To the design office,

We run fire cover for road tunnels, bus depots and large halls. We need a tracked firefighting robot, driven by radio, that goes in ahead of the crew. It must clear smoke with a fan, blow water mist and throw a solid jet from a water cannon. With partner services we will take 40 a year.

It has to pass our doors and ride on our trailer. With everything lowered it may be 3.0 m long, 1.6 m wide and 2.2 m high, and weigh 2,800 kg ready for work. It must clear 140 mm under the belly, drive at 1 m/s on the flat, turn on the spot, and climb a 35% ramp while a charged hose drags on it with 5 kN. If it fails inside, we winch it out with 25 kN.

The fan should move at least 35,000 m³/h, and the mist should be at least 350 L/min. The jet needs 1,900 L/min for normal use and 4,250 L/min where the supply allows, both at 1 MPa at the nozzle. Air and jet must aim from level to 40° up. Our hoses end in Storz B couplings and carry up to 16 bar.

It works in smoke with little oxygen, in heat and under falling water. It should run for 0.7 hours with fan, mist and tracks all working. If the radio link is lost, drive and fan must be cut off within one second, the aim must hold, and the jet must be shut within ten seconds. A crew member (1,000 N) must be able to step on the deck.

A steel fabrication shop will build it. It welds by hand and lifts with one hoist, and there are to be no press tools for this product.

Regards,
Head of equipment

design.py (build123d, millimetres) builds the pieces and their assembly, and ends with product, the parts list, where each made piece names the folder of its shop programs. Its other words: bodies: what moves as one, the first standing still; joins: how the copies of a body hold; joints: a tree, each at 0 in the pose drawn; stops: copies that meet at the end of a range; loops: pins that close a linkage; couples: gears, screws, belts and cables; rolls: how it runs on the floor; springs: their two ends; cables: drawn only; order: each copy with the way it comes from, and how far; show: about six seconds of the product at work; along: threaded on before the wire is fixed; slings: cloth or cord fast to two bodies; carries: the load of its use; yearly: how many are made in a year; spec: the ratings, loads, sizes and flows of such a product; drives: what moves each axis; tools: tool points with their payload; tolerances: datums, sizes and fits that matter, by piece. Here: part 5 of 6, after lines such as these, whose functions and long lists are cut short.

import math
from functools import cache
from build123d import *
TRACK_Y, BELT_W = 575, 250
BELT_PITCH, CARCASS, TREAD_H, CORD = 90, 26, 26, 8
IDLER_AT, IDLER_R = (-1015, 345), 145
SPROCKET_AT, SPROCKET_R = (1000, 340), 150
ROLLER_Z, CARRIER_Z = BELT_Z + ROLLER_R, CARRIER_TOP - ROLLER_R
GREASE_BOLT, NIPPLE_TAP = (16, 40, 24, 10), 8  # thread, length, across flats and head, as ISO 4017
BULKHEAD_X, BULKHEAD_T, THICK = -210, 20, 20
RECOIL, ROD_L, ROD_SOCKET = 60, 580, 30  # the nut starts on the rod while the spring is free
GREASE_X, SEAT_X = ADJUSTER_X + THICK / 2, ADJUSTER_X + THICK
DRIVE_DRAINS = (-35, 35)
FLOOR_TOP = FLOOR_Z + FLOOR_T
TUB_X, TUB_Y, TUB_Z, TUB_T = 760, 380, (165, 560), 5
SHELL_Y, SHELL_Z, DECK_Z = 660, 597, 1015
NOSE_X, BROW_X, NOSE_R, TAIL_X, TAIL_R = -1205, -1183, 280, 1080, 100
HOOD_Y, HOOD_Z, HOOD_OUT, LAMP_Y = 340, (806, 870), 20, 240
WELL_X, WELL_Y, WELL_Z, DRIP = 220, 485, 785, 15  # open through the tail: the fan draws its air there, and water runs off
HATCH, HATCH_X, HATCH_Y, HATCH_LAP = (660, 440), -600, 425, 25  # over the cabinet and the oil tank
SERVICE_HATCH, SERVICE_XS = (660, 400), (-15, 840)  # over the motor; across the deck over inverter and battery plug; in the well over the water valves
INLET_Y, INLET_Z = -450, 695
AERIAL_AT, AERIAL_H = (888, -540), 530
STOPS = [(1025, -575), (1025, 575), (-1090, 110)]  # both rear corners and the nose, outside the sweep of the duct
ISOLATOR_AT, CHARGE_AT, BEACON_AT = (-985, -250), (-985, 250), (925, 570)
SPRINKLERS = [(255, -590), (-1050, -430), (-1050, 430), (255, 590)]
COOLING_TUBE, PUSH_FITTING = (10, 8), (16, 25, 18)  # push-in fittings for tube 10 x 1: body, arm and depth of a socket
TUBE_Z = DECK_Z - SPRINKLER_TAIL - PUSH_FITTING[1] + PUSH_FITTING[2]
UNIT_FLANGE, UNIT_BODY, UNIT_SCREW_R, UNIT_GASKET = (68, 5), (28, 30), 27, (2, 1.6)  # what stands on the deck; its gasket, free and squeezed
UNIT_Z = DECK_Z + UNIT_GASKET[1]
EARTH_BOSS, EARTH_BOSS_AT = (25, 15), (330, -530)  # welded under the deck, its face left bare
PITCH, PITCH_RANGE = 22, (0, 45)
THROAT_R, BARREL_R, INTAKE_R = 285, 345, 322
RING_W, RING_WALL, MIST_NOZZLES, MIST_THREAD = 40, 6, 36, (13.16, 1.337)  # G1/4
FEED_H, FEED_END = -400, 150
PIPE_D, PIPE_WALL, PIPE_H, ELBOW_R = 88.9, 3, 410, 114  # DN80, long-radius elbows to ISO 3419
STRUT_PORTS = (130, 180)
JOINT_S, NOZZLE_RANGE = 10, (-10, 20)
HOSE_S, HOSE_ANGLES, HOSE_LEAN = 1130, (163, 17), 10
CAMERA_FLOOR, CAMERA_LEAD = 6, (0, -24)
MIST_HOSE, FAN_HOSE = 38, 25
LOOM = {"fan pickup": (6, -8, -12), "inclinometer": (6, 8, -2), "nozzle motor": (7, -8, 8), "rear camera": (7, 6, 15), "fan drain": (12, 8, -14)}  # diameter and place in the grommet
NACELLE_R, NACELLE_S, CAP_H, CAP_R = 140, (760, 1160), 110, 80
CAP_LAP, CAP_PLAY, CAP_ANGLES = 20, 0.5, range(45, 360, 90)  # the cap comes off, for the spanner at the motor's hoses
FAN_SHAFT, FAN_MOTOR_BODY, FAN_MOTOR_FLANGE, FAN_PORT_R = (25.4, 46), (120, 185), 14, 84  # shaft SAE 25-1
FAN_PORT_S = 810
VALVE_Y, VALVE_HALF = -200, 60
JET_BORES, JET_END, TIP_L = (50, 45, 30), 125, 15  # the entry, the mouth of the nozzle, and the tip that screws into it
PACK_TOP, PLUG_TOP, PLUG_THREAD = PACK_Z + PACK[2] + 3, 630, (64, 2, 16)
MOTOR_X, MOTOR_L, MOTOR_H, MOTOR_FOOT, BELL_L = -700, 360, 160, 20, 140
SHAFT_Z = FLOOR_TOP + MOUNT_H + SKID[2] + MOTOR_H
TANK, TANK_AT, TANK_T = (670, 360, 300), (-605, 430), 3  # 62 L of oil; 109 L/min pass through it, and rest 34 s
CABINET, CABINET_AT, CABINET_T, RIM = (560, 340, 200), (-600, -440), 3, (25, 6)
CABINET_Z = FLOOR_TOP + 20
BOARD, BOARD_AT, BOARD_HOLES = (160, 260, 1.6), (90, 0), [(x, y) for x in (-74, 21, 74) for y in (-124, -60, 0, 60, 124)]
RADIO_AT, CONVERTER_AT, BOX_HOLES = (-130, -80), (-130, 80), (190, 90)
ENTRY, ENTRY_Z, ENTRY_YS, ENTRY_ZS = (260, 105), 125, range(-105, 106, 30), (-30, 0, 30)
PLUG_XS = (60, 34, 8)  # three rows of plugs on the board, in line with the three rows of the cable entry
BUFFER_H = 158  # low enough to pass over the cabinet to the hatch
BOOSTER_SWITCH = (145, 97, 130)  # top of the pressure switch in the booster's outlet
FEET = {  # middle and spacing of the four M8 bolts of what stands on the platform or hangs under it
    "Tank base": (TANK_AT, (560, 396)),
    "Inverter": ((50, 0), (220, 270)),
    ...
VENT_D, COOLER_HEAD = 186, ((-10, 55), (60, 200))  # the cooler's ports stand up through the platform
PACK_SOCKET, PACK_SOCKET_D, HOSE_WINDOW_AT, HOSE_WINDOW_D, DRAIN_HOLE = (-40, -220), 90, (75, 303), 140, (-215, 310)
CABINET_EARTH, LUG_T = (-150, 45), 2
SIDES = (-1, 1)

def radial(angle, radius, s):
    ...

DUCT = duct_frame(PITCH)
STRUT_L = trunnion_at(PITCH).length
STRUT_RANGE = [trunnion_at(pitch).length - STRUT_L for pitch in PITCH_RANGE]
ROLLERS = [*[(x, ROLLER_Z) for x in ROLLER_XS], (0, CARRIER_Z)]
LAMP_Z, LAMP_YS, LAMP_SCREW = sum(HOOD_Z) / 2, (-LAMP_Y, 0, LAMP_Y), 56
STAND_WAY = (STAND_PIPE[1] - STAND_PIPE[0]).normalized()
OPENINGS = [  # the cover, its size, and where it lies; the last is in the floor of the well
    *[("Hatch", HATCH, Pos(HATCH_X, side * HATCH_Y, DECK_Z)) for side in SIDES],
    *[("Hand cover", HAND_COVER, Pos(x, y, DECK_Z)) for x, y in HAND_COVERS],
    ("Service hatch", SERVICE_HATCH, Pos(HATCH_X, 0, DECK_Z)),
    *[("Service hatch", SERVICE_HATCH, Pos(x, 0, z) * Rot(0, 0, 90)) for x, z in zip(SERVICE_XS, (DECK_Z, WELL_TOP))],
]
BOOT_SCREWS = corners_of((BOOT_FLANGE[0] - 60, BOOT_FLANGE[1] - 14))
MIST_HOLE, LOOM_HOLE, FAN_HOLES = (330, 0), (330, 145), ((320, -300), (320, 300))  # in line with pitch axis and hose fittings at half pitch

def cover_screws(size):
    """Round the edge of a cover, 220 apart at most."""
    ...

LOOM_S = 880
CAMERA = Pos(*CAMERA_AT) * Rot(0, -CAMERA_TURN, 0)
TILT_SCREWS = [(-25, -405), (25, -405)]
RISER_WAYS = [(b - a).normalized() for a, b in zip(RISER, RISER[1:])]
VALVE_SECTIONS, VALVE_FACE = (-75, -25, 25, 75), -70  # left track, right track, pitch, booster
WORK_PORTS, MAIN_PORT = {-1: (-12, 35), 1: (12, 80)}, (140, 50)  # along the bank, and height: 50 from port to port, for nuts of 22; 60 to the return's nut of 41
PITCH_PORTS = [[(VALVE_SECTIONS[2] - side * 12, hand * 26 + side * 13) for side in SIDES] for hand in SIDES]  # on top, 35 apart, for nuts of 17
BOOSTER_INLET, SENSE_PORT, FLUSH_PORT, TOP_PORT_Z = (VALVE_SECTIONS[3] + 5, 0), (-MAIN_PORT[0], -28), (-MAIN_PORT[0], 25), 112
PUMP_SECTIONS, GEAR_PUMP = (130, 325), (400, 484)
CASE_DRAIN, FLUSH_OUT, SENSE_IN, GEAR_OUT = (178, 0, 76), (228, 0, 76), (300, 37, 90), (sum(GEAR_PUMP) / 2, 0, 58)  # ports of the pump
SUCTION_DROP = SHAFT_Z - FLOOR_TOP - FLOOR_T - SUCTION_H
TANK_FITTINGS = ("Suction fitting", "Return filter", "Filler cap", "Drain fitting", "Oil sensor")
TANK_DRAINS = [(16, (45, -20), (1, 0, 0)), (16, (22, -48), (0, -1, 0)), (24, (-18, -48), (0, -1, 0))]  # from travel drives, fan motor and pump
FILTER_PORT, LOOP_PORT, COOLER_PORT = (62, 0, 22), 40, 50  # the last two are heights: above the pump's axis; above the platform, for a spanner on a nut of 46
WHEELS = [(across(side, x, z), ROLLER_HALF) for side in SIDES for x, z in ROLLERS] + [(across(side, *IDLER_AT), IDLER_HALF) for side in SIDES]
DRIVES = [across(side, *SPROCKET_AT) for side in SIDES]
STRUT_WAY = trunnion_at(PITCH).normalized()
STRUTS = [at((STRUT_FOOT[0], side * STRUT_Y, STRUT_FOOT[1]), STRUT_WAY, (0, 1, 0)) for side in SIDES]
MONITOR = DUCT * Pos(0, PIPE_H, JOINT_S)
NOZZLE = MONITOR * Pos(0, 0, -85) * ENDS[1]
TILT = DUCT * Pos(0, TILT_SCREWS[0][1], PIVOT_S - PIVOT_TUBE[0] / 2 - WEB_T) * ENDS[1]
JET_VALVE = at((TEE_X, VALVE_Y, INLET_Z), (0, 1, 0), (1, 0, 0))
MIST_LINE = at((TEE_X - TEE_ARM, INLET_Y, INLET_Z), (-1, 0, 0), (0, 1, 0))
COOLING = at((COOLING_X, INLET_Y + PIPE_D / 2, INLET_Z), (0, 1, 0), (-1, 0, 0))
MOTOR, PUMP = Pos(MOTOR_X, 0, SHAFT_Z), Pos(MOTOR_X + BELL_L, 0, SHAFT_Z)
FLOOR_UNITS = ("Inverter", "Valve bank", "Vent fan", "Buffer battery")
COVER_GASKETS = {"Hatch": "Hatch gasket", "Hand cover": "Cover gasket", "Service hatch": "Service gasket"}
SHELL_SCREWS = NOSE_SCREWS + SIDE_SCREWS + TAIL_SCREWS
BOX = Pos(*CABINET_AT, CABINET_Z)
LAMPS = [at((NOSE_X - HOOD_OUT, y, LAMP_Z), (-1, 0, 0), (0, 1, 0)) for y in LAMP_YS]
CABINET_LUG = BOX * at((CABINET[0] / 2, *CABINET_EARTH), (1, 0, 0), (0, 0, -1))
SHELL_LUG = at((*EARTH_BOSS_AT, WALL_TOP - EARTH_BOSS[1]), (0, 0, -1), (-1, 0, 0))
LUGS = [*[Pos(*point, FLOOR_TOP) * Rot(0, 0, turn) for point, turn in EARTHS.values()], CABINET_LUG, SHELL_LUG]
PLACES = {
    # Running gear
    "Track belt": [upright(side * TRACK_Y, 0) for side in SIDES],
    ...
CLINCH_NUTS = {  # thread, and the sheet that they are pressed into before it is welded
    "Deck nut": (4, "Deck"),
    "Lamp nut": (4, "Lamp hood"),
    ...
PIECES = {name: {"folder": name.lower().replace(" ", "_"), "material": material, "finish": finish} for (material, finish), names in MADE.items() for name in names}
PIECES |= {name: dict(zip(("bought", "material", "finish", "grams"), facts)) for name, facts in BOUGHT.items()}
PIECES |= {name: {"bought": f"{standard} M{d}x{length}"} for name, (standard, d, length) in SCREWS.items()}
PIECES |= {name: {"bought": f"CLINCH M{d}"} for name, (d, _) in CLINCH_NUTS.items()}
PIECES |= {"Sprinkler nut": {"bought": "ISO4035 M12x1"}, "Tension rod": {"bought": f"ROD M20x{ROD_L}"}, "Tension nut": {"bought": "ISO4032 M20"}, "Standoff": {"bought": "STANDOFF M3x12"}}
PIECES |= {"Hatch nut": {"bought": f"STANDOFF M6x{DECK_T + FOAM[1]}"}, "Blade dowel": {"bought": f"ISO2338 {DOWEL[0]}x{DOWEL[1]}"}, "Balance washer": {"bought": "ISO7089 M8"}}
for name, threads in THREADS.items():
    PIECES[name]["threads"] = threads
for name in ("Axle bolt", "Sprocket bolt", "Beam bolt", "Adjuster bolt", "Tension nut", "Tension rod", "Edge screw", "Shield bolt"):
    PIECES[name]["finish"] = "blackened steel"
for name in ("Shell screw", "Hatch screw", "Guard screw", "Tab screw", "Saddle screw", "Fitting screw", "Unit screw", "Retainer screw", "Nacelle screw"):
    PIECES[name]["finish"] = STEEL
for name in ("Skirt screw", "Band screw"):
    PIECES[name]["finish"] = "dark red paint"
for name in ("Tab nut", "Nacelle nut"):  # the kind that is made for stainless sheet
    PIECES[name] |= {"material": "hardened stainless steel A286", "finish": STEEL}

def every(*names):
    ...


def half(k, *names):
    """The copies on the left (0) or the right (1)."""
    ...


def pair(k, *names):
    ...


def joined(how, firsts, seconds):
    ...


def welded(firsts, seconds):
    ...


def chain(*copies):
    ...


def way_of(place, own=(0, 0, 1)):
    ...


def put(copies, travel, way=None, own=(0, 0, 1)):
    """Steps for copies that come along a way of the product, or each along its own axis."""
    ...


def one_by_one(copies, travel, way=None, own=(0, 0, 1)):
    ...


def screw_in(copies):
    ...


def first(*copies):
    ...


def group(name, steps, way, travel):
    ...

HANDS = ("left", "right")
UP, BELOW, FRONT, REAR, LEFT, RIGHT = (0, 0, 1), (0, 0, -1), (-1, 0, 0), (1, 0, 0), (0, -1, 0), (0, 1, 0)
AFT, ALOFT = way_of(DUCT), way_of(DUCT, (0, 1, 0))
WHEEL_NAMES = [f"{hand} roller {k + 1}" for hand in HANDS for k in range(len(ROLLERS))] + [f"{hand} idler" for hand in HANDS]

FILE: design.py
WHEEL_SHELLS, WHEEL_AXLES = every("Roller", "Idler"), every("Roller axle", "Idler axle")
IDLER_NUMBER = 2 * len(ROLLERS)
AXLE_FIXINGS = ("Axle bolt", "Grease bolt", "Grease nipple")
DUCT_GROMMETS, FAN_GROMMETS = every("Hose grommet")[: -len(FAN_HOLES)], every("Hose grommet")[-len(FAN_HOLES) :]
IN_WELL = len(cover_screws(SERVICE_HATCH))
HATCH_NUTS = {"Deck": every("Hatch nut")[:-IN_WELL], "Well": every("Hatch nut")[-IN_WELL:]}
LAMP_SCREWS, GAITER_SCREWS = every("Fitting screw")[: -2 * len(BOOT_SCREWS)], every("Fitting screw")[-2 * len(BOOT_SCREWS) :]

BODIES = {
    "frame": ["Platform-1"],
    **{f"{hand} sprocket": half(k, "Drive hub", "Oil plug", "Sprocket", "Sprocket bolt") for k, hand in enumerate(HANDS)},
    **{f"{hand} yoke": half(k, "Yoke arm", "Yoke plate", "Adjuster piston", "Adjuster barrel", "Adjuster bolt", "Recoil spring", "Tension rod", "Tension nut", "Idler axle") + pair(IDLER_NUMBER + k, "Axle shim") + [f"{name}-{IDLER_NUMBER + k + 1}" for name in AXLE_FIXINGS] for k, hand in enumerate(HANDS)},
    **{name: [WHEEL_SHELLS[k], *pair(k, "Wheel bush", "Wheel seal")] for k, name in enumerate(WHEEL_NAMES)},
    **{f"{hand} strut": half(k, "Strut barrel") for k, hand in enumerate(HANDS)},
    **{f"{hand} rod": half(k, "Strut rod") for k, hand in enumerate(HANDS)},
    "duct": every(
        "Cowl", "Throat", "Cowl ring", "Cone", "Barrel", "Intake", "Intake band", "Band screw", "Guard ring", "Guard", "Guard screw", "Trunnion bar", "Cradle rib",
        "Pivot tube", "Pivot bush", "Inclinometer", "Inclinometer screw", "Saddle strap", "Saddle", "Saddle cap", "Saddle screw", "Spine", "Mist ring", "Ring tab", "Tab screw", "Tab nut",
        "Mist nozzle", "Swirl disc", "Feed elbow", "Hose fitting", "Camera bracket", "Camera housing", "Rear camera", "Camera screw", "Nacelle", "Nacelle cap", "Vane", "Fan mount",
        "Bearing sleeve", "Sleeve screw", "Bearing outer ring", "Bearing spacer", "Bearing cap", "Cap screw", "Coupling housing", "Housing screw", "Fan motor", "Fan motor screw",
        "Nacelle screw", "Nacelle nut", "Top pipe", "Pipe collar", "Riser", "Swivel spigot", "Monitor joint", "Lead grommet",
    ) + [*DUCT_GROMMETS, "Elbow-2", "Pipe nipple-4", "Pipe nipple-5", *pair(1, "Retainer", "Retainer screw")],
    "fan": every("Spindle", "Bearing inner ring", "Key", "Fan coupling", "Fan motor shaft", "Fan hub", "Blade", "Blade ring", "Blade screw", "Blade dowel", "Balance washer", "Balance screw", "Hub washer", "Hub screw"),
    "nozzle": every("Monitor ball", "Nozzle gasket", "Jet nozzle", "Jet tip", "Nozzle shroud"),
    "valve ball": ["Jet valve ball-1"],
    "pump shaft": every("Main motor shaft", "Pump coupling", "Pump shaft"),
}

# All welds are arc welds: MAG on the steel frame, TIG on sheet and stainless steel.
JOINS = [
    *[join for k in (0, 1) for join in (
        *welded(half(k, "Inner beam plate", "Outer beam plate"), half(k, "Beam floor", "Beam roof", "Rear roof", "Beam web", "Bulkhead")),
        *welded(half(k, "Inner beam plate"), half(k, "Drive housing")),
        *welded(half(k, "Bulkhead"), half(k, "Stop tube")),
        *welded(half(k, "Yoke plate"), half(k, "Yoke arm")),
        *welded(half(k, "Rail"), ["Tub-1", *every("Cross rail"), *half(k, "Outrigger"), *every("Tow eye")[k::2]]),
        *welded(half(k, "Cross member"), ["Tub-1", *every("Beam flange")[k::2], *every("Runner")]),
        *welded(half(k, "Cross rail"), half(k, "Tow eye")),
        *welded(half(k, "Side wall"), [*every("Nose", "Brow", "Tail", "Deck"), *every(f"{HANDS[k].title()} lower panel", f"{HANDS[k].title()} upper panel")]),
        *welded(half(k, "Tank end"), every("Tank shell", "Tank base")),
    )],
    *[join for k, shell in enumerate(WHEEL_SHELLS) for join in joined("press", [shell], pair(k, "Wheel bush", "Wheel seal"))],
    *welded(["Tub-1"], every("Tub back", "Door frame")),
    *welded(["Platform-1"], every("Rail", "Cross rail", "Outrigger", "Nose kerb", "Tail kerb", "Side kerb", "Guide tab", "Edge rail", "Pivot stand", "Strut fork")),
    *welded(["Nose kerb-1"], every("Guide tab")[::2]),
    *welded(["Tail kerb-1"], every("Guide tab")[1::2]),
    *welded(["Pack stop-1"], every("Runner")),
    *chain("Tub back-1", "Shield bar-1"),
    *chain("Cross rail-2", "Shield bar-2"),
    *welded(["Cooler shield-1"], every("Shield rib")),
    *welded(["Stand brace-1"], every("Pivot stand")),
    *chain("Lamp hood-1", "Nose-1", "Ledge-1", "Brow-1", "Deck-1", "Tail-1"),
    *welded(["Deck-1"], every("Deck beam", "Deck stringer", "Earth boss")),
    *welded(["Lamp hood-1"], every("Hood end")),
    *welded(["Bumper-1"], every("Bumper end", "Nose")),
    *welded(["Well-1", "Deck-1", "Tail-1"], every("Left well side", "Right well side")),
    *welded(["Well-1"], every("Deck", "Tail")),
    *welded(["Swivel trough-1"], ["Right well side-1", "Side wall-2", "Deck-1"]),
    *joined("glue", ["Well-1"], every("Stand seal") + every("Service gasket")[-1:]),
    *joined("glue", ["Deck-1"], every("Hatch gasket", "Cover gasket", "Service gasket")[:-1]),
    *welded(every("Cowl ring"), every("Cowl", "Throat")),
    *chain("Throat-1", "Cone-1", "Barrel-1"),
    *welded(["Cone-1"], every("Trunnion bar", "Spine")),
    *welded(["Barrel-1"], every("Vane", "Cradle rib", "Hose fitting", "Spine") + ["Saddle strap-2"]),
    *welded(["Nacelle-1"], every("Vane", "Fan mount")),
    *welded(["Pivot tube-1"], every("Cradle rib")),
    *chain("Cowl-1", "Saddle strap-1", "Saddle-1"),
    *chain("Saddle strap-2", "Saddle-2"),
    *welded(["Intake-1"], every("Intake band", "Guard ring", "Camera bracket")),
    *welded(["Mist ring-1"], every("Ring tab", "Feed elbow")),
    *joined("press", ["Pivot tube-1"], every("Pivot bush")),
    *joined("press", ["Spindle-1"], every("Bearing inner ring", "Fan coupling", "Fan hub")),
    *joined("press", ["Main motor shaft-1"], ["Pump coupling-1"]),
    *joined("press", ["Cabinet-1"], every("Standoff")),
    *joined("press", ["Fan hub-1"], every("Blade dowel")),
    *[join for sheet, nuts in HATCH_NUTS.items() for join in joined("press", every(sheet), nuts)],
    *joined("press", ["Well-1"], every("Well grommet", "Loom grommet") + FAN_GROMMETS),  # each grommet also snaps behind its sheet
    *joined("press", ["Swivel trough-1"], every("Swivel grommet")),
    *joined("press", ["Nacelle-1"], DUCT_GROMMETS[:-1]),
    *joined("press", ["Barrel-1"], DUCT_GROMMETS[-1:]),
    *joined("press", ["Platform-1"], every("Drain grommet", "Pack grommet", "Window grommet")),
    *[join for name, (_, sheet) in CLINCH_NUTS.items() for join in joined("press", every(sheet), every(name))],
    *[[nozzle, disc, "press"] for nozzle, disc in zip(every("Mist nozzle"), every("Swirl disc"))],
    *[[head, fitting, "press"] for head, fitting in zip(every("Sprinkler"), every("Sprinkler tee", "Sprinkler elbow"))],  # the fitting's collet grips the stem all round
    ["Camera bracket-1", "Lead grommet-1", "press"],
    *chain("Inlet socket-1", "Inlet pipe-1", "Tee-1", "Valve pipe-1", "Pipe nipple-1"),
    *welded(["Inlet pipe-1"], ["Cooling nipple-1", *half(0, "Pipe support")]),
    *chain("Tee-1", "Mist reducer-1"),
    *chain("Pipe nipple-2", "Cross pipe-1", "Elbow-1", "Pipe nipple-3"),
    *welded(["Cross pipe-1"], half(1, "Pipe support")),
    *chain("Pipe nipple-4", "Riser-1", "Elbow-2", "Top pipe-1", "Pipe nipple-5"),
    *chain("Top pipe-1", "Pipe collar-1"),
    *welded(["Tank shell-1"], every("Tank base", "Tank boss", "Tank ring")),
    *chain("Tank base-1", "Baffle-1"),
    *welded(["Cabinet-1", "Cabinet rim-1"], every("Cabinet front", "Cabinet back")),
    *chain("Cabinet-1", "Cabinet rim-1"),
]


def hinge(name, on, place, axis, **more):
    return {"name": name, "type": "hinge", "on": on, "moves": name, "at": list(place.position), "axis": list(axis), **more}


JOINTS = [
    *[hinge(f"{hand} sprocket", "frame", DRIVES[k], LEFT) for k, hand in enumerate(HANDS)],
    *[{"name": f"{hand} yoke", "type": "slide", "on": "frame", "moves": f"{hand} yoke", "at": list(PLACES["Yoke plate"][k].position), "axis": list(REAR), "range": [0, RECOIL]} for k, hand in enumerate(HANDS)],
    *[hinge(name, name.replace("idler", "yoke") if "idler" in name else "frame", frame, LEFT) for name, (frame, _) in zip(WHEEL_NAMES, WHEELS)],
    hinge("duct", "frame", PLACES["Pivot tube"][0], RIGHT, range=[pitch - PITCH for pitch in PITCH_RANGE]),
    *[hinge(f"{hand} strut", "frame", STRUTS[k], RIGHT) for k, hand in enumerate(HANDS)],
    *[{"name": f"{hand} rod", "type": "slide", "on": f"{hand} strut", "moves": f"{hand} rod", "at": list(STRUTS[k].position), "axis": list(STRUT_WAY), "range": STRUT_RANGE} for k, hand in enumerate(HANDS)],
    hinge("fan", "duct", PLACES["Fan hub"][0], AFT),
    hinge("nozzle", "duct", MONITOR, RIGHT, range=list(NOZZLE_RANGE)),
    hinge("valve ball", "frame", JET_VALVE, REAR, range=[0, 90]),
    hinge("pump shaft", "frame", MOTOR, REAR),
]


def by_path(copies, *moves):
    """A step for copies that come in by several straight moves, listed from their place outward."""
    return {"put": copies, "path": [list(move) for move in moves]}


def through_hatch(copy, side, out):
    return by_path([copy], (0, side * out, 0), (-70, 0, 0), (0, 0, 200), (0, -side * (160 + out), 0), (90, 0, 0), (0, 0, 200), (-600, 0, 0))


def cover_steps():
    """Covers and their screws come in sideways, under the duct."""
    steps, screws, covers = [], iter(every("Hatch screw")), {name: iter(every(name)) for name in COVER_GASKETS}
    for name, size, place in OPENINGS:
        x, y, z = place.position
        away = [(0, math.copysign(1000, y), 0)] if y else [(500, 0, 0)] if z < DECK_Z else [(HATCH_X - x, 0, 10), (0, -1000, 0)]
        steps += [by_path(some, (0, 0, 30), *away) for some in ([next(covers[name])], [next(screws) for _ in cover_screws(size)])]
    return steps


def with_nuts(sheet):
    return first(f"{sheet}-1") + put(every(*[name for name, (_, host) in CLINCH_NUTS.items() if host == sheet]), 10)


def mist_nozzle_steps(n):
    return group(f"mist nozzle {n}", first(f"Mist nozzle-{n}") + put([f"Swirl disc-{n}"], 25, AFT), -AFT, 15)


def wheel_steps(k):
    bushes, seals = pair(k, "Wheel bush"), pair(k, "Wheel seal")
    return first(WHEEL_SHELLS[k]) + put(bushes[1:], 60) + put([WHEEL_AXLES[k]], 190) + put(bushes[:1], 70) + put(seals, 20)


def wheel_in(k, way, travel):
    """The wheel goes in with room at both ends of its axle, and shims take that up."""
    return group(WHEEL_NAMES[k], wheel_steps(k), way, travel) + put(pair(k, "Axle shim"), travel, way) + one_by_one([f"{name}-{k + 1}" for name in AXLE_FIXINGS], GREASE_BOLT[1] + 2)


def strut_steps(k):
    return group(f"{HANDS[k]} strut", first(*half(k, "Strut barrel", "Strut rod")) + put(half(k, "Strut boot"), STRUT_L - 250, STRUT_WAY), (0, SIDES[k], 0), 40)


def track_steps(k):
    """The track unit is built on the bench, and bolted to the frame whole."""
    hand, out, inward = HANDS[k], (0, SIDES[k], 0), (0, -SIDES[k], 0)
    steps = first(*half(k, "Inner beam plate")) + put(half(k, "Drive housing"), 30, inward)
    steps += one_by_one(half(k, "Beam floor", "Bulkhead", "Stop tube", "Beam web", "Beam roof", "Rear roof", "Outer beam plate"), 200, out)
    yoke = first(*half(k, "Yoke plate")) + put(half(k, "Yoke arm"), 130, UP) + put(half(k, "Adjuster piston", "Adjuster barrel"), 240) + screw_in(half(k, "Adjuster bolt"))
    yoke += put(half(k, "Tension rod"), 40) + put(half(k, "Recoil spring"), 740) + wheel_in(IDLER_NUMBER + k, FRONT, 200)
    steps += group(f"{hand} yoke", yoke, FRONT, 820) + [by_path([nut], (150, 0, 0), (0, 0, 140)) for nut in half(k, "Tension nut")]
    for n in range(k * len(ROLLERS), (k + 1) * len(ROLLERS)):
        steps += wheel_in(n, UP if ROLLERS[n % len(ROLLERS)][1] == CARRIER_Z else BELOW, 140)
    steps += put(half(k, "Drive motor", "Drive hub"), 180) + screw_in(half(k, "Drive bolt")) + put(half(k, "Oil plug"), 20) + put(half(k, "Sprocket"), 110) + screw_in(half(k, "Sprocket bolt"))
    steps = group(f"{hand} track", steps, out, 300) + screw_in(half(k, "Beam bolt"))
    steps += [{"put": half(k, "Track belt"), "in_place": "wound"}]  # the endless belt is levered on from the side, with the grease let out of the adjuster
    return steps + put(half(k, "Skirt spacer"), 30) + put(half(k, "Skirt"), 30, out) + screw_in(half(k, "Skirt screw"))


FRAME_STEPS = [
    *first("Tub-1"), *put(every("Cross member"), 900, LEFT), *put(half(0, "Beam flange"), 30, LEFT), *put(half(1, "Beam flange"), 30, RIGHT),
    *one_by_one(every("Runner", "Pack stop"), 300, UP), *put(["Tub back-1"], 30, REAR), *put(["Door frame-1"], 30, FRONT),
    *one_by_one(every("Rail", "Tow eye", "Cross rail", "Outrigger", "Platform"), 130, UP), *put(every("Edge rail"), 50, BELOW),
    *one_by_one(every("Nose kerb", "Tail kerb", "Side kerb", "Guide tab", "Strut fork", "Pivot stand"), 60, UP), *put(["Stand brace-1"], 200, REAR), *put(every("Shield bar"), 60, BELOW),
]
MANIFOLD_STEPS = [  # union nuts turn while pipes and valves stay still; they are drawn as part of their units
    *group("inlet", [*first("Tee-1"), *one_by_one(every("Inlet pipe", "Inlet socket", "Mist reducer", "Valve pipe", "Cooling nipple") + ["Pipe nipple-1"], 30), *put(half(0, "Pipe support"), 60, BELOW)], UP, 200),
    *put(["Jet valve-1", "Jet valve ball-1"], 40),
    *group("outlet", [*first("Cross pipe-1"), *one_by_one(["Pipe nipple-2", "Elbow-1", "Pipe nipple-3"], 30), *put(half(1, "Pipe support"), 60, BELOW)], RIGHT, 28),
    *put(every("Base bolt")[4:], 200), *one_by_one(every("Cooling valve", "Strainer", "Mist valve"), 30), *put(["Booster pump-1"], 30, FRONT),
    *put(["Swivel hose-1"], 40),  # its union is tightened and proved on the open platform, and stays shut when the shell is lifted
]
POWER_STEPS = [
    *put(["Traction battery-1"], 2000, FRONT), *put(every("Battery bolt"), 160), *put(["Battery door-1"], 30, FRONT), *screw_in(every("Door bolt")), *put(every("Motor mount", "Drain grommet", "Pack grommet", "Window grommet"), 20),
    *put(["Pack plug-1"], 90), *put(["Oil cooler-1"], 460), *screw_in(every("Cooler bolt")),
    *group("cooler shield", [*first("Cooler shield-1"), *put(every("Shield rib"), 60, FRONT)], REAR, 320), *screw_in(every("Shield bolt")),
    *group("power unit", [
        *first("Motor skid-1"), *put(every("Main motor", "Main motor shaft"), 50), *screw_in(every("Motor bolt")), *put(["Pump coupling-1"], 80, REAR), *put(["Bell housing-1"], 160),
        *screw_in(every("Flange bolt")[:4]), *put(every("Tandem pump", "Pump shaft"), 70, REAR), *screw_in(every("Flange bolt")[4:]),
    ], UP, 100), *screw_in(every("Skid bolt")),
    *group("oil tank", [
        *first("Tank shell-1"), *put(every("Tank boss", "Tank ring"), 20), *put(["Tank end-1"], 20, FRONT), *put(["Tank end-2"], 20, REAR),
        *group("tank floor", [*first("Tank base-1"), *put(["Baffle-1"], 20, UP)], BELOW, TANK[2]), *put(every(*TANK_FITTINGS), 230),
        *one_by_one(every("Tank plug", "Tank gasket", "Tank cover"), 20), *screw_in(every("Tank screw")),
    ], UP, 400),
    *put(every("Base bolt")[:4], 420), *MANIFOLD_STEPS, *put(every(*FLOOR_UNITS), 300), *screw_in(every("Unit bolt")), *put(every("Cabinet mount"), 20),
    *group("cabinet", [
        *first("Cabinet-1"), *put(every("Cabinet nut", "Standoff"), 20, BELOW), *put(["Cabinet front-1"], 20, FRONT), *group("cabinet back", with_nuts("Cabinet back"), REAR, 20), *one_by_one(every("Cabinet rim", "Cable entry"), 20),
        *put(every("Radio", "Converter", "Controller board"), 220), *screw_in(every("Box screw")), *screw_in(every("Board screw")),
    ], UP, 300), *screw_in(every("Cabinet screw")), *put(["Lid gasket-1"], 20), *put(every("Lid spacer"), 20), *put(["Cabinet lid-1"], 20), *screw_in(every("Lid screw")),
    *put(every("Earth lug")[:-1], 20), *screw_in(every("Earth screw")[:-1]),
]
SHELL_STEPS = [
    *group("shell", [
        *first("Nose-1"), *one_by_one(every("Ledge", "Brow"), 30, UP), *one_by_one(every("Side wall"), 30, REAR),
        *group("deck", [*with_nuts("Deck"), *put(HATCH_NUTS["Deck"], 10, BELOW), *one_by_one(every("Deck beam", "Deck stringer", "Earth boss"), 20, BELOW)], UP, 50),
        *group("well", [*first("Well-1"), *put(HATCH_NUTS["Well"], 10, BELOW)], BELOW, 440), *one_by_one(every("Left well side", "Right well side", "Swivel trough"), 440, BELOW), *put(["Tail-1"], 150, REAR),
        *put(every("Left lower panel", "Left upper panel", "Right lower panel", "Right upper panel"), 30), *group("hood", with_nuts("Lamp hood"), FRONT, 30), *one_by_one(every("Hood end", "Bumper", "Bumper end"), 30, FRONT),
        *put(every("Sprinkler"), 30), *put(every("Sprinkler nut"), 30), *put(every("Sprinkler tee", "Sprinkler elbow"), 30, BELOW),
        *put(every(*COVER_GASKETS.values()), 20), *put(every("Earth lug")[-1:], 20), *screw_in(every("Earth screw")[-1:]),
    ], UP, 530), *[by_path([shim], (0, 0, -40), way * 150) for shim, (_, way) in zip(every("Shell shim"), SHELL_SCREWS)], *screw_in(every("Shell screw")),
    *put(half(0, "Edge strip"), 20, LEFT), *put(half(1, "Edge strip"), 20, RIGHT), *screw_in(every("Edge screw")), *put(every("Stand seal"), 340),
    *put(every("Unit gasket"), 20), *put(every("Headlamp", "Front camera", "Aerial", "Stop button", "Isolator", "Charge socket", "Beacon", "Well grommet", "Loom grommet", "Swivel grommet") + FAN_GROMMETS, 80), *screw_in(LAMP_SCREWS), *screw_in(every("Unit screw")),
    *one_by_one(every("Inlet gasket", "Hose inlet", "Storz coupling"), 60), *put(every("Swivel body", "Swivel spigot"), 200, STAND_WAY),
]
FAN_STEPS = [
    *group("fan drive", [
        *first("Spindle-1"), *put(half(0, "Bearing inner ring", "Bearing outer ring"), 90, -AFT), *put(["Bearing spacer-1"], 220), *put(half(1, "Bearing inner ring", "Bearing outer ring"), 110, AFT), *put(["Key-1"], 20),
        *put(["Bearing sleeve-1"], 240, AFT), *put(["Bearing cap-1"], 90), *screw_in(every("Cap screw")), *put(["Key-2"], 20), *put(["Coupling housing-1"], 160, -AFT),
        *screw_in(every("Housing screw")), *put(["Fan coupling-1"], 140, -AFT), *put(every("Fan motor", "Fan motor shaft"), 60, -AFT), *screw_in(every("Fan motor screw")),
    ], AFT, 450), *screw_in(every("Sleeve screw")),
    *group("rotor", [
        *first("Fan hub-1"), *put(every("Blade dowel"), 20), *one_by_one(every("Blade", "Blade ring"), 80), *screw_in(every("Blade screw")),
        *put(every("Balance washer"), 60), *screw_in(every("Balance screw")),
    ], AFT, 80), *put(["Hub washer-1"], 20), *screw_in(["Hub screw-1"]),
    by_path(["Nacelle cap-1"], -AFT * (CAP_LAP + 5), ALOFT * 112, -AFT * NACELLE_S[1]),  # once the motor's hoses are tight
    *[by_path([copy], way_of(place) * 15, -AFT * NACELLE_S[1]) for copy, place in zip(every("Nacelle screw"), PLACES["Nacelle screw"])],
]

DUCT_STEPS = [
    *group("duct", [
        *with_nuts("Nacelle"), *put(["Fan mount-1"], 20, AFT), *put(every("Vane"), 30, own=(1, 0, 0)), *put(["Barrel-1"], 400, AFT), *put(["Cone-1"], 200, -AFT),
        *put(["Trunnion bar-1"], 760), *put(["Throat-1"], 30, -AFT), *put(["Cowl ring-2"], 320, -AFT), *group("cowl", with_nuts("Cowl"), -AFT, 320), *put(["Cowl ring-1"], 20, -AFT),
        *put(every("Cradle rib"), 60, -ALOFT), *put(["Pivot tube-1"], 90, -ALOFT), *one_by_one(every("Saddle strap", "Saddle", "Spine"), 90, ALOFT), *put(every("Hose fitting"), 40), *put(every("Pivot bush"), 60),
        *put(DUCT_GROMMETS, 12), *put(["Inclinometer-1"], 20), *screw_in(every("Inclinometer screw")), *FAN_STEPS,
        *group("intake", [*first("Intake-1"), *put(["Intake band-1"], 20, -AFT), *put(["Guard ring-1"], 20), *put(["Camera bracket-1"], 30, ALOFT)], AFT, 140), *screw_in(every("Band screw")),
        *put(["Guard-1"], 20), *screw_in(every("Guard screw")), *one_by_one(every("Camera housing", "Rear camera"), 60), *screw_in(["Camera screw-1"]), *put(["Lead grommet-1"], 12),
        *group("mist ring", [*first("Mist ring-1"), *put(every("Ring tab"), 20), *put(["Feed elbow-1"], 20, -ALOFT), *[step for k in range(MIST_NOZZLES) for step in mist_nozzle_steps(k + 1)]], -AFT, 160), *screw_in(every("Tab screw")),
        *strut_steps(0), *strut_steps(1), *put(pair(1, "Retainer"), 10), *screw_in(pair(1, "Retainer screw")),
    ], STRUT_WAY, 450), *screw_in(GAITER_SCREWS), *put(every("Pivot shim"), 100, FRONT),
    *[{"put": half(k, name), "path": [[0, side * 80, 0], [-160, 0, 30], [0, side * 400, 0]]} for name in ("Pivot pin", "Pivot screw") for k, side in enumerate(SIDES)],
    *[through_hatch(f"{name}-{k + 1}", side, out) for name, out in (("Strut pin", 50), ("Retainer", -10), ("Retainer screw", -20)) for k, side in enumerate(SIDES)],
    *group("top pipe", [*first("Top pipe-1"), *put(["Pipe collar-1"], 30, -AFT), *one_by_one(["Pipe nipple-5", "Elbow-2"], 30), *put(["Riser-1"], 30, way_of(DUCT, RISER_WAYS[0])), *put(["Pipe nipple-4"], 30)], way_of(DUCT, -RISER_WAYS[1]), 150),
    *put(every("Saddle cap"), 60, ALOFT), *screw_in(every("Saddle screw")), *put(every("Monitor joint", "Monitor ball"), 40, -AFT), *one_by_one(every("Nozzle gasket", "Jet nozzle", "Jet tip"), 30), *put(["Nozzle shroud-1"], 120),
]




def cable(d, finish, *corners):
    """Straight runs between corners, which are rounded. A corner is a point of the frame, or (body, point)."""
    bodies = [c[0] if isinstance(c[0], str) else "frame" for c in (tuple(c) for c in corners)]
    points = [Vector(c) if body == "frame" else c[1] for body, c in zip(bodies, corners)]
    ways = [(b - a).normalized() for a, b in zip(points, points[1:])]
    through = [(bodies[0], points[0], ways[0])]
    for body, point, before, after in zip(bodies[1:], points[1:], ways, ways[1:]):
        reach = 3.2 * d * math.tan(math.radians(before.get_angle(after)) / 2)
        through += [(body, point - before * reach, before), (body, point + after * reach, after)]
    through.append((bodies[-1], points[-1], ways[-1]))
    return {"d": d, "finish": finish, "through": [[body, list(point), list(way)] for body, point, way in through]}


def spot(place, *point):
    return (place * Pos(*point)).position


def duct_spot(*point):
    return "duct", spot(DUCT, *point)


def round_duct(radius, s, *angles):
    return [duct_spot(*radial(angle, radius, s)) for angle in angles]


def lead(d, row, column, y, *onward, start=None, finish="grey plastic"):
    """From its plug out of the cabinet, down to the floor, across to y, and on. An onward point without a height stays at that level."""
    plug = spot(BOX, BOARD_AT[0] + PLUG_XS[row], ENTRY_YS[column], 12 + BOARD[2])
    high, x, low = CABINET_Z + ENTRY_Z + ENTRY_ZS[row], -284 + 18 * row, FLOOR_TOP + 5 + 9 * column
    start = start or [plug, (plug.X, plug.Y, high)]
    onward = [(*p, low) if len(tuple(p)) == 2 and not isinstance(p[0], str) else p for p in onward]
    return cable(d, finish, *start, (x, plug.Y, high), (x, plug.Y, low), (x, y, low), *onward)


def from_box(middle, height, column, x=60):
    """The start of a lead of the top row on the lid of the radio or the converter."""
    y, high = ENTRY_YS[column], ENTRY_Z + ENTRY_ZS[2]
    return [spot(BOX, middle[0] + x, y, CABINET_T + height), spot(BOX, middle[0] + x, y, high)]


def up_to_deck(place):
    return (*place, UNIT_Z - UNIT_BODY[1])


def to_nose(lane, y, x):
    return [(x, lane), (x, lane, LAMP_Z - 110 + (x + 1100)), (x, y, LAMP_Z - 110 + (x + 1100)), (x, y, LAMP_Z), (NOSE_X - HOOD_OUT + 70, y, LAMP_Z)]


def over_pivot(name):
    """Up through the well, and in a bow past the pitch axis."""
    x, y = LOOM_HOLE[0] + LOOM[name][1], LOOM_HOLE[1] + LOOM[name][2]
    return [(x, y), (x, y, WELL_Z + 60), (x - 70, y, WELL_Z + 180)]


def to_duct(name, *onward, **more):
    return lead(LOOM[name][0], *PLUGS[name], over_pivot(name)[0][1], *over_pivot(name), *onward, **more)


PLUGS = {  # row and column
    "left stop": (0, 0), "beacon": (1, 0), "cooling valve": (0, 1), "vent fan": (1, 1), "jet valve": (2, 1), "mist valve": (0, 2), "left lamp": (1, 2),
    "right lamp": (2, 2), "front camera": (0, 3), "supply": (1, 3), "pump control": (2, 3), "fan pickup": (0, 4), "inclinometer": (1, 4), "valve bank": (2, 4),
    "nozzle motor": (0, 5), "rear camera": (1, 5), "inverter": (0, 6), "battery": (1, 6), "oil sensor": (2, 6), "right stop": (0, 7), "front stop": (1, 7),
}
RADIO_PLUGS = {"radio": (-62, -80), "radio stop": (-62, -105)}
BUFFER_POLES = [spot(PLACES["Buffer battery"][0], x, 100, BUFFER_H) for x in (20, 55)]
OIL_PROBE = spot(PLACES["Oil sensor"][0], 0, -25, 27)
COOLER_X, COOLER_Z, LOW_Z = FEET["Oil cooler"][0][0], FLOOR_TOP + COOLER_PORT, FLOOR_TOP + 21  # at the last, hoses pass under the cross pipe

LEADS = [
    lead(7, *PLUGS["left stop"], -290, (STOPS[0][0], -290), STOPS[0], up_to_deck(STOPS[0])),
    lead(7, *PLUGS["right stop"], -281, (-240, -281), (-160, -281, FLOOR_TOP + 5), *[(STOPS[1][0], y, FLOOR_TOP + 5) for y in (-281, STOPS[1][1])], up_to_deck(STOPS[1])),
    lead(7, *PLUGS["front stop"], -264, (-1080, -264), (-1080, -264, 900), (*STOPS[2], 930), up_to_deck(STOPS[2])),
    lead(6, *PLUGS["oil sensor"], 232, (-248, 232, 934), (OIL_PROBE.X, 232, 934), OIL_PROBE - Vector(0, 35, 0), OIL_PROBE),
    lead(6, *PLUGS["beacon"], -273, (1008, -273), (1008, 510), (1008, 510, 780), (*BEACON_AT, 880), up_to_deck(BEACON_AT)),
    lead(5, 2, 0, -330, (820, -330), (820, -590), (820, -590, 860), (*AERIAL_AT, 930), up_to_deck(AERIAL_AT), start=from_box(RADIO_AT, 60, 0), finish="black rubber"),
    lead(6, *PLUGS["cooling valve"], -322, (980, -322), (980, spot(COOLING, 0, 0, 64).Y, 700), spot(COOLING, -50, 55, 64), spot(COOLING, -18, 55, 64)),
    lead(6, *PLUGS["vent fan"], -300, (1042, -300), (1042, 545), (1010, 545, 650), spot(PLACES["Vent fan"][0], VENT_D / 2 + 7, 0, 42)),
    lead(6, *PLUGS["jet valve"], -311, (835, -311), (835, -311, INLET_Z), (835, VALVE_Y - 60, INLET_Z)),
    lead(6, *PLUGS["mist valve"], -306, (389, -306), (389, -306, INLET_Z), spot(MIST_LINE, 110, 0, 225)),
    cable(5, "grey plastic", *[spot(PLACES["Booster pump"][0], *BOOSTER_SWITCH[:2], BOOSTER_SWITCH[2] + up) for up in (0, 22)], *[spot(MIST_LINE, BOOSTER_SWITCH[1], y, 225) for y in (-65, -30)]),  # the pressure switch shares the mist valve's lead
    lead(6, *PLUGS["left lamp"], -225, (-1110, -225), (-1110, -LAMP_Y, LAMP_Z), spot(LAMPS[0], 0, 0, -70)),
    lead(6, *PLUGS["right lamp"], -234, *to_nose(-234, LAMP_Y, -1098)),
    lead(7, *PLUGS["front camera"], -226, *to_nose(-226, 0, -1122)),
    lead(8, *PLUGS["supply"], -240, (-895, -240), (-895, -240, 800), (ISOLATOR_AT[0] + 6, ISOLATOR_AT[1], 920), up_to_deck((ISOLATOR_AT[0] + 6, ISOLATOR_AT[1])), finish="red plastic"),
    lead(6, *PLUGS["pump control"], 0, (-375, 0), (-375, 0, SHAFT_Z - 70)),
    lead(8, *PLUGS["valve bank"], 600, (31, 600)),
    lead(7, *PLUGS["inverter"], 60, (-70, 60)),
    lead(7, *PLUGS["battery"], -195, (PACK_SOCKET[0] - 22, -195), (PACK_SOCKET[0] - 22, -195, PLUG_TOP)),
    to_duct("fan pickup", duct_spot(140, -365, 970), duct_spot(8, -385, LOOM_S), duct_spot(8, 1 - FAN_MOTOR_BODY[0] / 2, LOOM_S)),
    to_duct("inclinometer", duct_spot(140, -385, 990), duct_spot(0, TILT_SCREWS[0][1], 990), ("duct", spot(TILT, 0, 0, 24))),
    to_duct("nozzle motor", *round_duct(356, 985, -58, -38, -18, 2, 22, 42, 62, 74), duct_spot(98, 342, 460), duct_spot(105, 368, 370), duct_spot(100, 395, 60), duct_spot(43, PIPE_H, 60), finish="black rubber"),
    to_duct("rear camera", *round_duct(356, 1000, -56, -36, -16, 4, 24, 44, 64), duct_spot(150, 342, 1130), duct_spot(150, 335, 1210), duct_spot(40, 352, 1300), ("duct", spot(DUCT * CAMERA, *CAMERA_LEAD, -70)), ("duct", spot(DUCT * CAMERA, *CAMERA_LEAD, CAMERA_FLOOR)), finish="black rubber"),
    *[cable(8, "grey plastic", *[spot(BOX, along, y, z) for along, z in ((BOARD_AT[0] + x, 12 + BOARD[2]), (BOARD_AT[0] + x, 50), (RADIO_AT[0] + 85, 50))]) for x, y in RADIO_PLUGS.values()],
]

POWER_CABLES = [
    *[cable(16, "orange plastic", (x, PACK_SOCKET[1], PLUG_TOP), (x, PACK_SOCKET[1], 690), (x, -120, 690)) for x in (PACK_SOCKET[0] - 2, PACK_SOCKET[0] + 22)],
    *[cable(d, finish, (-70, y, 690), (-125, y, 690), (-125, y, 970), (-600, y - 67, 970), (x, y - 67, 970), (x, y - 67, SHAFT_Z + 100))
      for d, finish, x, y in ((14, "orange plastic", -850, -110), (14, "orange plastic", -850, -90), (14, "orange plastic", -850, -70), (7, "grey plastic", -920, -52))],
    lead(8, 2, 7, -245, (PACK_SOCKET[0] - 15, -245), (PACK_SOCKET[0] - 15, -245, PLUG_TOP), start=from_box(CONVERTER_AT, 80, 7), finish="orange plastic"),
    lead(8, 2, 5, -255, (-840, -255), (-840, -255, 860), (BUFFER_POLES[1].X, BUFFER_POLES[1].Y, 860), BUFFER_POLES[1], start=from_box(CONVERTER_AT, 80, 5), finish="red plastic"),
    cable(14, "orange plastic", up_to_deck(CHARGE_AT), (*CHARGE_AT, 915), (-900, 215, 915), (-170, 215, 915), (-170, -160, 915), (-170, -160, 730), (PACK_SOCKET[0] - 26, PACK_SOCKET[1], 720), (PACK_SOCKET[0] - 26, PACK_SOCKET[1], PLUG_TOP)),
    cable(8, "red plastic", BUFFER_POLES[0], BUFFER_POLES[0] + Vector(0, 0, 60), (ISOLATOR_AT[0] - 6, ISOLATOR_AT[1], 930), up_to_deck((ISOLATOR_AT[0] - 6, ISOLATOR_AT[1]))),
    cable(9, "red plastic", up_to_deck((ISOLATOR_AT[0], ISOLATOR_AT[1] + 8)), (ISOLATOR_AT[0], ISOLATOR_AT[1] + 8, 940), (150, -242, 940), (195, -120, 745), (420, -100, LOW_Z), (COOLER_X + 20, -100, LOW_Z), (COOLER_X + 20, COOLER_HEAD[1][0], LOW_Z)),
]


def strap(k, *onward):
    return cable(7, "#9acd32 plastic", spot(LUGS[k], 25, 0, 4), *onward)


EARTH_Z = FLOOR_TOP + 4
EARTH_STRAPS = [
    strap(0, (-1098, 45, EARTH_Z), (-1098, 45, 702), (MOTOR_X - MOTOR_L, 45, 702)),
    strap(1, spot(CABINET_LUG, CABINET_Z + CABINET_EARTH[1] - EARTH_Z, 0, 4), spot(CABINET_LUG, 25, 0, 4)),
    strap(2, (-105, 100, EARTH_Z), (-105, 100, 665), (-70, 100, 665)),
    strap(3, (-100, -160, EARTH_Z), (-75, -170, 660), (-30, -188, 660), (-30, -188, PLUG_TOP)),
    strap(4, (340, -595, EARTH_Z), (300, -610, 800), (250, EARTH_BOSS_AT[1], spot(SHELL_LUG, 0, 0, 4).Z), spot(SHELL_LUG, 25, 0, 4)),  # its lower screw lies under a hand cover
]


def hose(d, *corners):
    return cable(d, "black rubber", *corners)


def valve_port(x, z, out=0):
    return spot(PLACES["Valve bank"][0], x, VALVE_FACE - out, z)


def work_port(section, side, out=0):
    return valve_port(VALVE_SECTIONS[section] + WORK_PORTS[side][0], WORK_PORTS[side][1], out)


def top_port(point, z=None):
    """A port on top of the bank, or the point above it at that height."""
    port = spot(PLACES["Valve bank"][0], *point, TOP_PORT_Z)
    return Vector(port.X, port.Y, z or port.Z)


def travel_hose(k, side):
    """Down through the platform, back over the battery, and down to the drive."""
    y, low = (-290, 160)[k] + side * 12, PACK_TOP + 19
    port = spot(DRIVES[k], -70, side * 24, -225)
    start, drop = work_port(k, side), 845 - SIDES[k] * side * 14
    return hose(18, start, work_port(k, side, 70), (start.X, 260, low), (start.X, y, low), (620, y, low), (drop, SIDES[k] * 320 + side * 18, low), (drop, port.Y, port.Z), port)


def strut_hose(k, n):
    port, body = spot(STRUTS[k], 0, -72, STRUT_PORTS[n]), f"{HANDS[k]} strut"
    start, high = top_port(PITCH_PORTS[k][n]), 800 + 45 * n + 20 * k
    return hose(12, start, (start.X, start.Y, high), (start.X, port.Y + (0, 30)[k], high), (body, spot(STRUTS[k], 0, -130, STRUT_PORTS[n])), (body, port))


def booster_hose(side):
    start, end = work_port(3, side), spot(PLACES["Booster pump"][0], -75 + side * 25, 60, INLET_Z - FLOOR_TOP)
    return hose(18, start, work_port(3, side, 70), (start.X, 260, LOW_Z), (start.X, -215 - side * 15, LOW_Z), (end.X, -215 - side * 15, end.Z), end)


def fan_port(k, out):
    return "duct", spot(PLACES["Hose fitting"][k], out, 0, 32)


def through_well(k):
    """A fan hose comes up ahead of the pitch axis and passes behind it in an S."""
    x, y = FAN_HOLES[k]
    return (x, y, 704), (x, y, 865), (545, SIDES[k] * 365, 905)


SUCTION, FILTER = spot(PUMP, PUMP_SECTIONS[0], 60, -SUCTION_DROP), spot(PLACES["Return filter"][0], *FILTER_PORT)
PUMP_DRAIN, PUMP_FLUSH, PUMP_SENSE, PUMP_GEAR = [spot(PUMP, *port) for port in (CASE_DRAIN, FLUSH_OUT, SENSE_IN, GEAR_OUT)]
BANK_IN, BANK_OUT = [valve_port(side * MAIN_PORT[0], MAIN_PORT[1]) for side in SIDES]
COOLER_IN, COOLER_OUT = Vector(COOLER_X + COOLER_HEAD[0][0], 100, COOLER_Z), Vector(COOLER_X + sum(COOLER_HEAD[0]) / 2, COOLER_HEAD[1][1], COOLER_Z)
OIL_HOSES = [
    hose(63, SUCTION, spot(PLACES["Suction fitting"][0], 0, 0, 22)),
    hose(24, spot(PUMP, PUMP_SECTIONS[1], 80, 0), spot(PUMP, PUMP_SECTIONS[1], 240, 0), BANK_IN - Vector(0, 200, 0), BANK_IN),
    hose(12, top_port(SENSE_PORT), top_port(SENSE_PORT, 900), (35, 385, 900), (-130, 100, 885), PUMP_SENSE + Vector(0, 55, 0), PUMP_SENSE),  # the load signal
    hose(18, PUMP_GEAR, PUMP_GEAR + Vector(0, 0, 65), top_port(BOOSTER_INLET, 900), top_port(BOOSTER_INLET)),  # the booster's own supply
    hose(20, PUMP_FLUSH, (PUMP_FLUSH.X, 0, 968), (-190, 110, 968), (-190, 260, 968), (-150, 500, 900), top_port(FLUSH_PORT, 860), top_port(FLUSH_PORT)),  # flushing oil, into the bank's return
    hose(35, BANK_OUT, (BANK_OUT.X, 270, COOLER_Z), (450, 270, LOW_Z), (620, 270, LOW_Z), (735, 135, LOW_Z), (825, COOLER_IN.Y, COOLER_Z), COOLER_IN),
    hose(38, COOLER_OUT, (COOLER_OUT.X, 415, COOLER_Z), (770, 415, LOW_Z), (620, 415, LOW_Z), (430, 560, LOW_Z), (130, 575, FILTER.Z), (-200, FILTER.Y, FILTER.Z), FILTER),
    *[travel_hose(k, side) for k in (0, 1) for side in SIDES],
    *[strut_hose(k, n) for k in (0, 1) for n in (0, 1)],
    *[booster_hose(side) for side in SIDES],
    hose(FAN_HOSE, spot(PUMP, PUMP_SECTIONS[0], -80, 0), spot(PUMP, PUMP_SECTIONS[0], -200, 0), (60, -200, 750), (190, -270, 704), *through_well(0), duct_spot(-362, -215, 1190), fan_port(0, 150), fan_port(0, 24)),
    hose(FAN_HOSE, *[spot(PUMP, PUMP_SECTIONS[0], y, LOOP_PORT) for y in (80, 175)], (-100, 200, SHAFT_Z + LOOP_PORT), (170, FAN_HOLES[1][1], 704), *through_well(1), duct_spot(300, -215, 1200), duct_spot(362, -70, 1165), fan_port(1, 90), fan_port(1, 24)),
    *[hose(FAN_HOSE, *[duct_spot(*radial(angle, r, s)) for r, s in ((BARREL_R - 25, HOSE_S), (235, HOSE_S), (235, FAN_PORT_S), (FAN_PORT_R, FAN_PORT_S))]) for angle in HOSE_ANGLES],
]

TANK_TAILS = [spot(PLACES["Drain fitting"][0], *point, 20) for _, point, _ in TANK_DRAINS]
DRIVE_TAILS = [[spot(drive, x, 0, -255) for x in DRIVE_DRAINS] for drive in DRIVES]
TAIL_Z, UNDER_Z = TANK_TAILS[0].Z, TUB_Z[1] + 8
DRAIN_UP = over_pivot("fan drain")[0]
DRAIN_HOSES = [  # leak oil, straight to the tank: the left travel drive drains through the right one
    hose(12, DRIVE_TAILS[0][1], *[(x, side * 275, z) for side in SIDES for x, z in ((DRIVE_TAILS[0][1].X, SPROCKET_AT[1]), (1016, 540))[::-side]], DRIVE_TAILS[1][1]),
    hose(12, DRIVE_TAILS[1][0], *[(DRIVE_TAILS[1][0].X, 275, z) for z in (SPROCKET_AT[1], 510)], (900, 280, 520), (878, 350, 530), (810, 365, 545), (770, 365, UNDER_Z + 8), (-100, 365, UNDER_Z), (*DRAIN_HOLE, UNDER_Z), (*DRAIN_HOLE, TAIL_Z), TANK_TAILS[0]),
    hose(12, TANK_TAILS[1], (TANK_TAILS[1].X, 170, TAIL_Z - 15), (-100, 170, TAIL_Z - 15), (100, 110, 740), (DRAIN_UP[0], 110, 715), (*DRAIN_UP, 770), *over_pivot("fan drain")[1:], duct_spot(122, -378, 950), duct_spot(-4, -400, LOOM_S), duct_spot(-4, -FAN_MOTOR_BODY[0] / 2, LOOM_S)),
    hose(20, PUMP_DRAIN, (PUMP_DRAIN.X, 0, TAIL_Z), TANK_TAILS[2] - Vector(0, 90, 0), TANK_TAILS[2]),
]

# The hoses across the pitch joint have slack for its whole range. From the well's floor the fan's are 880 long, for a straight line of 765 to 785;
# the mist hose is 1220 long, for 890 to 1100, and bows to the right between deck and duct.
BOOSTER_OUT = spot(PLACES["Booster pump"][0], 145, 115, INLET_Z - FLOOR_TOP - 30)
TUBE_Y, TUBE_END = SHELL_Y - 14, PUSH_FITTING[1] - PUSH_FITTING[2]  # each tube ends on the floor of its socket
WATER_HOSES = [
    hose(MIST_HOSE, BOOSTER_OUT, BOOSTER_OUT + Vector(0, 60, 0), (*MIST_HOLE, BOOSTER_OUT.Z), (*MIST_HOLE, 1010), (150, 240, 1055), (0, 215, 1130), duct_spot(0, FEED_H, FEED_END + 100), duct_spot(0, FEED_H, FEED_END)),
    cable(COOLING_TUBE[0], "blue plastic", spot(COOLING, 0, 0, 84), spot(COOLING, 0, 0, 125), (895, -290, 765), (895, -600, 765), (850, -TUBE_Y, TUBE_Z - 40), (400, -TUBE_Y, TUBE_Z), (320, SPRINKLERS[0][1], TUBE_Z), (SPRINKLERS[0][0] + TUBE_END, SPRINKLERS[0][1], TUBE_Z)),
    *[cable(COOLING_TUBE[0], "blue plastic", *[(x, y, TUBE_Z) for x, y in ((rear[0] - TUBE_END, rear[1]), (215, rear[1]), (160, side * TUBE_Y), (-925, side * TUBE_Y), (front[0], side * 520), (front[0], front[1] + side * TUBE_END))])
      for side, (rear, front) in zip(SIDES, (SPRINKLERS[:2], SPRINKLERS[:1:-1]))],
    cable(COOLING_TUBE[0], "blue plastic", *[(SPRINKLERS[1][0], side * y, TUBE_Z - dip) for side in SIDES for y, dip in ((SPRINKLERS[2][1] - TUBE_END, 0), (330, 0), (270, 8))[::-side]]),
]


def driven_to(distance):
    return {"roll": distance, **{f"{hand} sprocket": round(math.degrees(distance / (SPROCKET_R + CORD))) for hand in HANDS}}


product = {
    "name": "Tracked firefighting robot with fan cannon",
    "yearly": 40,
    "pieces": PIECES,
    "bodies": BODIES,
    "joins": JOINS,
    "joints": JOINTS,
    "stops": [
        *[{"joint": f"{hand} yoke", "at": 0, "between": [f"Tension nut-{2 * k + 1}", f"Bulkhead-{k + 1}"]} for k, hand in enumerate(HANDS)],
        *[{"joint": f"{hand} yoke", "at": RECOIL, "between": half(k, "Adjuster barrel", "Stop tube")} for k, hand in enumerate(HANDS)],
        *[{"joint": f"{hand} rod", "at": end, "between": half(k, "Strut rod", "Strut barrel")} for k, hand in enumerate(HANDS) for end in STRUT_RANGE],
    ],
    "loops": [{"between": [f"{hand} rod", "duct"], "at": list((STRUTS[k] * Pos(0, 0, STRUT_L)).position), "axis": list(RIGHT)} for k, hand in enumerate(HANDS)],
    "couples": [
        {"follows": name, "drive": f"{name.split()[0]} sprocket", "between": [shell, f"Sprocket-{(k := HANDS.index(name.split()[0]) + 1)}"], "belt": f"Track belt-{k}"}
        for name, shell in zip(WHEEL_NAMES, WHEEL_SHELLS)
    ],
    "springs": [{"copy": f"Recoil spring-{k + 1}", "from": [f"{hand} yoke", [SEAT_X, SIDES[k] * TRACK_Y, IDLER_AT[1]]], "to": ["frame", [BULKHEAD_X, SIDES[k] * TRACK_Y, IDLER_AT[1]]]} for k, hand in enumerate(HANDS)],
    "slings": [[f"Strut boot-{k + 1}", "frame", f"{hand} strut"] for k, hand in enumerate(HANDS)],
    "rolls": {"along": list(FRONT), "wheels": []},
    "drives": [
        *[{"joint": f"{hand} sprocket", "by": half(k, "Drive motor", "Drive hub"), "rated": 1500, "peak": 2000, "speed": 365, "brake": True} for k, hand in enumerate(HANDS)],
        {"joint": "duct", "by": half(0, "Strut barrel", "Strut rod"), "rated": 4000, "peak": 4400, "speed": 5, "brake": True},
        {"joint": "fan", "by": every("Fan motor", "Fan motor shaft"), "rated": 130, "peak": 145, "speed": 15600},
        # The nozzle has no brake of its own: its worm gear locks itself
        {"joint": "nozzle", "by": every("Monitor joint", "Monitor ball"), "rated": 60, "peak": 90, "speed": 10, "brake": True},
        {"joint": "valve ball", "by": every("Jet valve", "Jet valve ball"), "rated": 60, "peak": 80, "speed": 15},
        {"joint": "pump shaft", "by": every("Main motor", "Main motor shaft"), "rated": 175, "peak": 260, "speed": 18000},
    ],
    "tools": [{"on": "Jet tip-1", "at": list(spot(NOZZLE, 0, 0, JET_END + TIP_L)), "payload_kg": 15}],  # the water in the top pipe and riser; the jet's reaction stands under loads
    # Supply rails
    #   320 V: traction battery, 140 Ah, fuses and contactors inside; to the inverter (175 A on 50 mm2, fuse 250 A), the converter (3.5 A, fuse 6 A)
    #   and from the charge socket (32 A, fuse 40 A). It floats; motor, inverter, cabinet, pack and shell each have an earth strap to the platform.
    #   24 V: converter, 42 A, across the buffer battery and its fuse; through the isolator to the oil cooler's fan and thermostat (12.5 A on 4 mm2, fuse 20 A),
    #   and to the board's supply plug and its fuse of 20 A (16 A on 4 mm2). On the board, each lead and the 5 V converter have a fuse of their own.
    #   24 V switched: a fuse of 7.5 A and two force-guided relays in series, each on its own channel through a stop relay of the radio and all
    #   three stop buttons; 7 A for contactors, valve bank, pump control, nozzle and jet valve. The processor holds the first relay by a pin,
    #   and the second through a watchdog, which drops it 0.1 s after the last pulse.
    #   5 V: the board's converter, 0.5 A, for the processor, its watchdog and the CAN transceiver.
    #   Oil: three pumps on one shaft, 250 bar. The first runs the fan motor in a closed loop. The second feeds tracks and cylinders through the valve bank,
    #   20 bar above the highest load, which the signal hose brings back. The gear pump feeds the booster alone, through the bank's open-centre section.
    #   The tracks' 61 L/min, the booster's 23 and 25 of flushing oil, 109 in all, go through cooler and filter. Pump and piston motors drain their cases to the tank.
    #   Power: the fan takes 39 kW at the pump shaft, the booster 9, and full speed on the flat 7 (61 L/min at 59 bar), which is the motor's 55 kW. On a slope
    #   or in a turn the tracks take up to 26 kW, and the controller swashes the fan's pump back by the inverter's current.
    #   Heat: 14 kW of the oil (fan loop 8, booster 3, travel 3) leave by the cooler, in outside air; 4 kW of motor and inverter by the vent fan, 750 m3/h at 16 K.
    # Drivers and inputs, each by the lead of its name
    #   Main motor: inverter, by three phases of 35 mm2 and the resolver lead. Inverter, battery, valve bank, inclinometer, oil sensor and radio: CAN,
    #   with a TVS array at each of their plugs.
    #   Nozzle motor: an H-bridge, 3.6 A. Jet valve, mist valve, cooling valve, pump control, vent fan, lamps and beacon: a MOSFET each.
    #   Fan pickup, nozzle angle, the jet valve's limit switches, both stop channels and the relays' break contacts: inputs of the processor,
    #   which won't start again if a channel or a relay has stuck. Cameras: 24 V, their video goes on to the radio.
    #   The booster's pressure switch, by the mist valve's lead: an input too. When it opens at 15 bar, the processor centres the booster's section
    #   until the mist is next turned on.
    #   Track brakes: applied by springs, lifted by the oil of their motors. A stop opens the contactors and centres the valves, so tracks, fan
    #   and booster stop, and the cylinders hold the duct; the jet valve's spring shuts it in 6 s, and the processor shuts the mist valve.
    "cables": [*LEADS, *POWER_CABLES, *EARTH_STRAPS, *OIL_HOSES, *DRAIN_HOSES, *WATER_HOSES],  # a lead with several cores is drawn as one cable, without its plugs and ties
    "order": [*FRAME_STEPS, *track_steps(0), *track_steps(1), *POWER_STEPS, *SHELL_STEPS, *DUCT_STEPS, *cover_steps()],
    "show": [
        {"move": {**driven_to(900), "duct": -PITCH, "pump shaft": 720}, "seconds": 2},
        {"move": {"duct": PITCH_RANGE[1] - PITCH, "fan": 1080, "valve ball": 0, "nozzle": NOZZLE_RANGE[1], "pump shaft": 1440}, "seconds": 2},
        {"move": {"duct": -10, "fan": 2160, "nozzle": NOZZLE_RANGE[0], "pump shaft": 2160}, "seconds": 1.5},
        {"move": {**driven_to(0), "duct": 0, "fan": 2880, "valve ball": 90, "nozzle": 0, "pump shaft": 2880}, "seconds": 1.5},
    ],
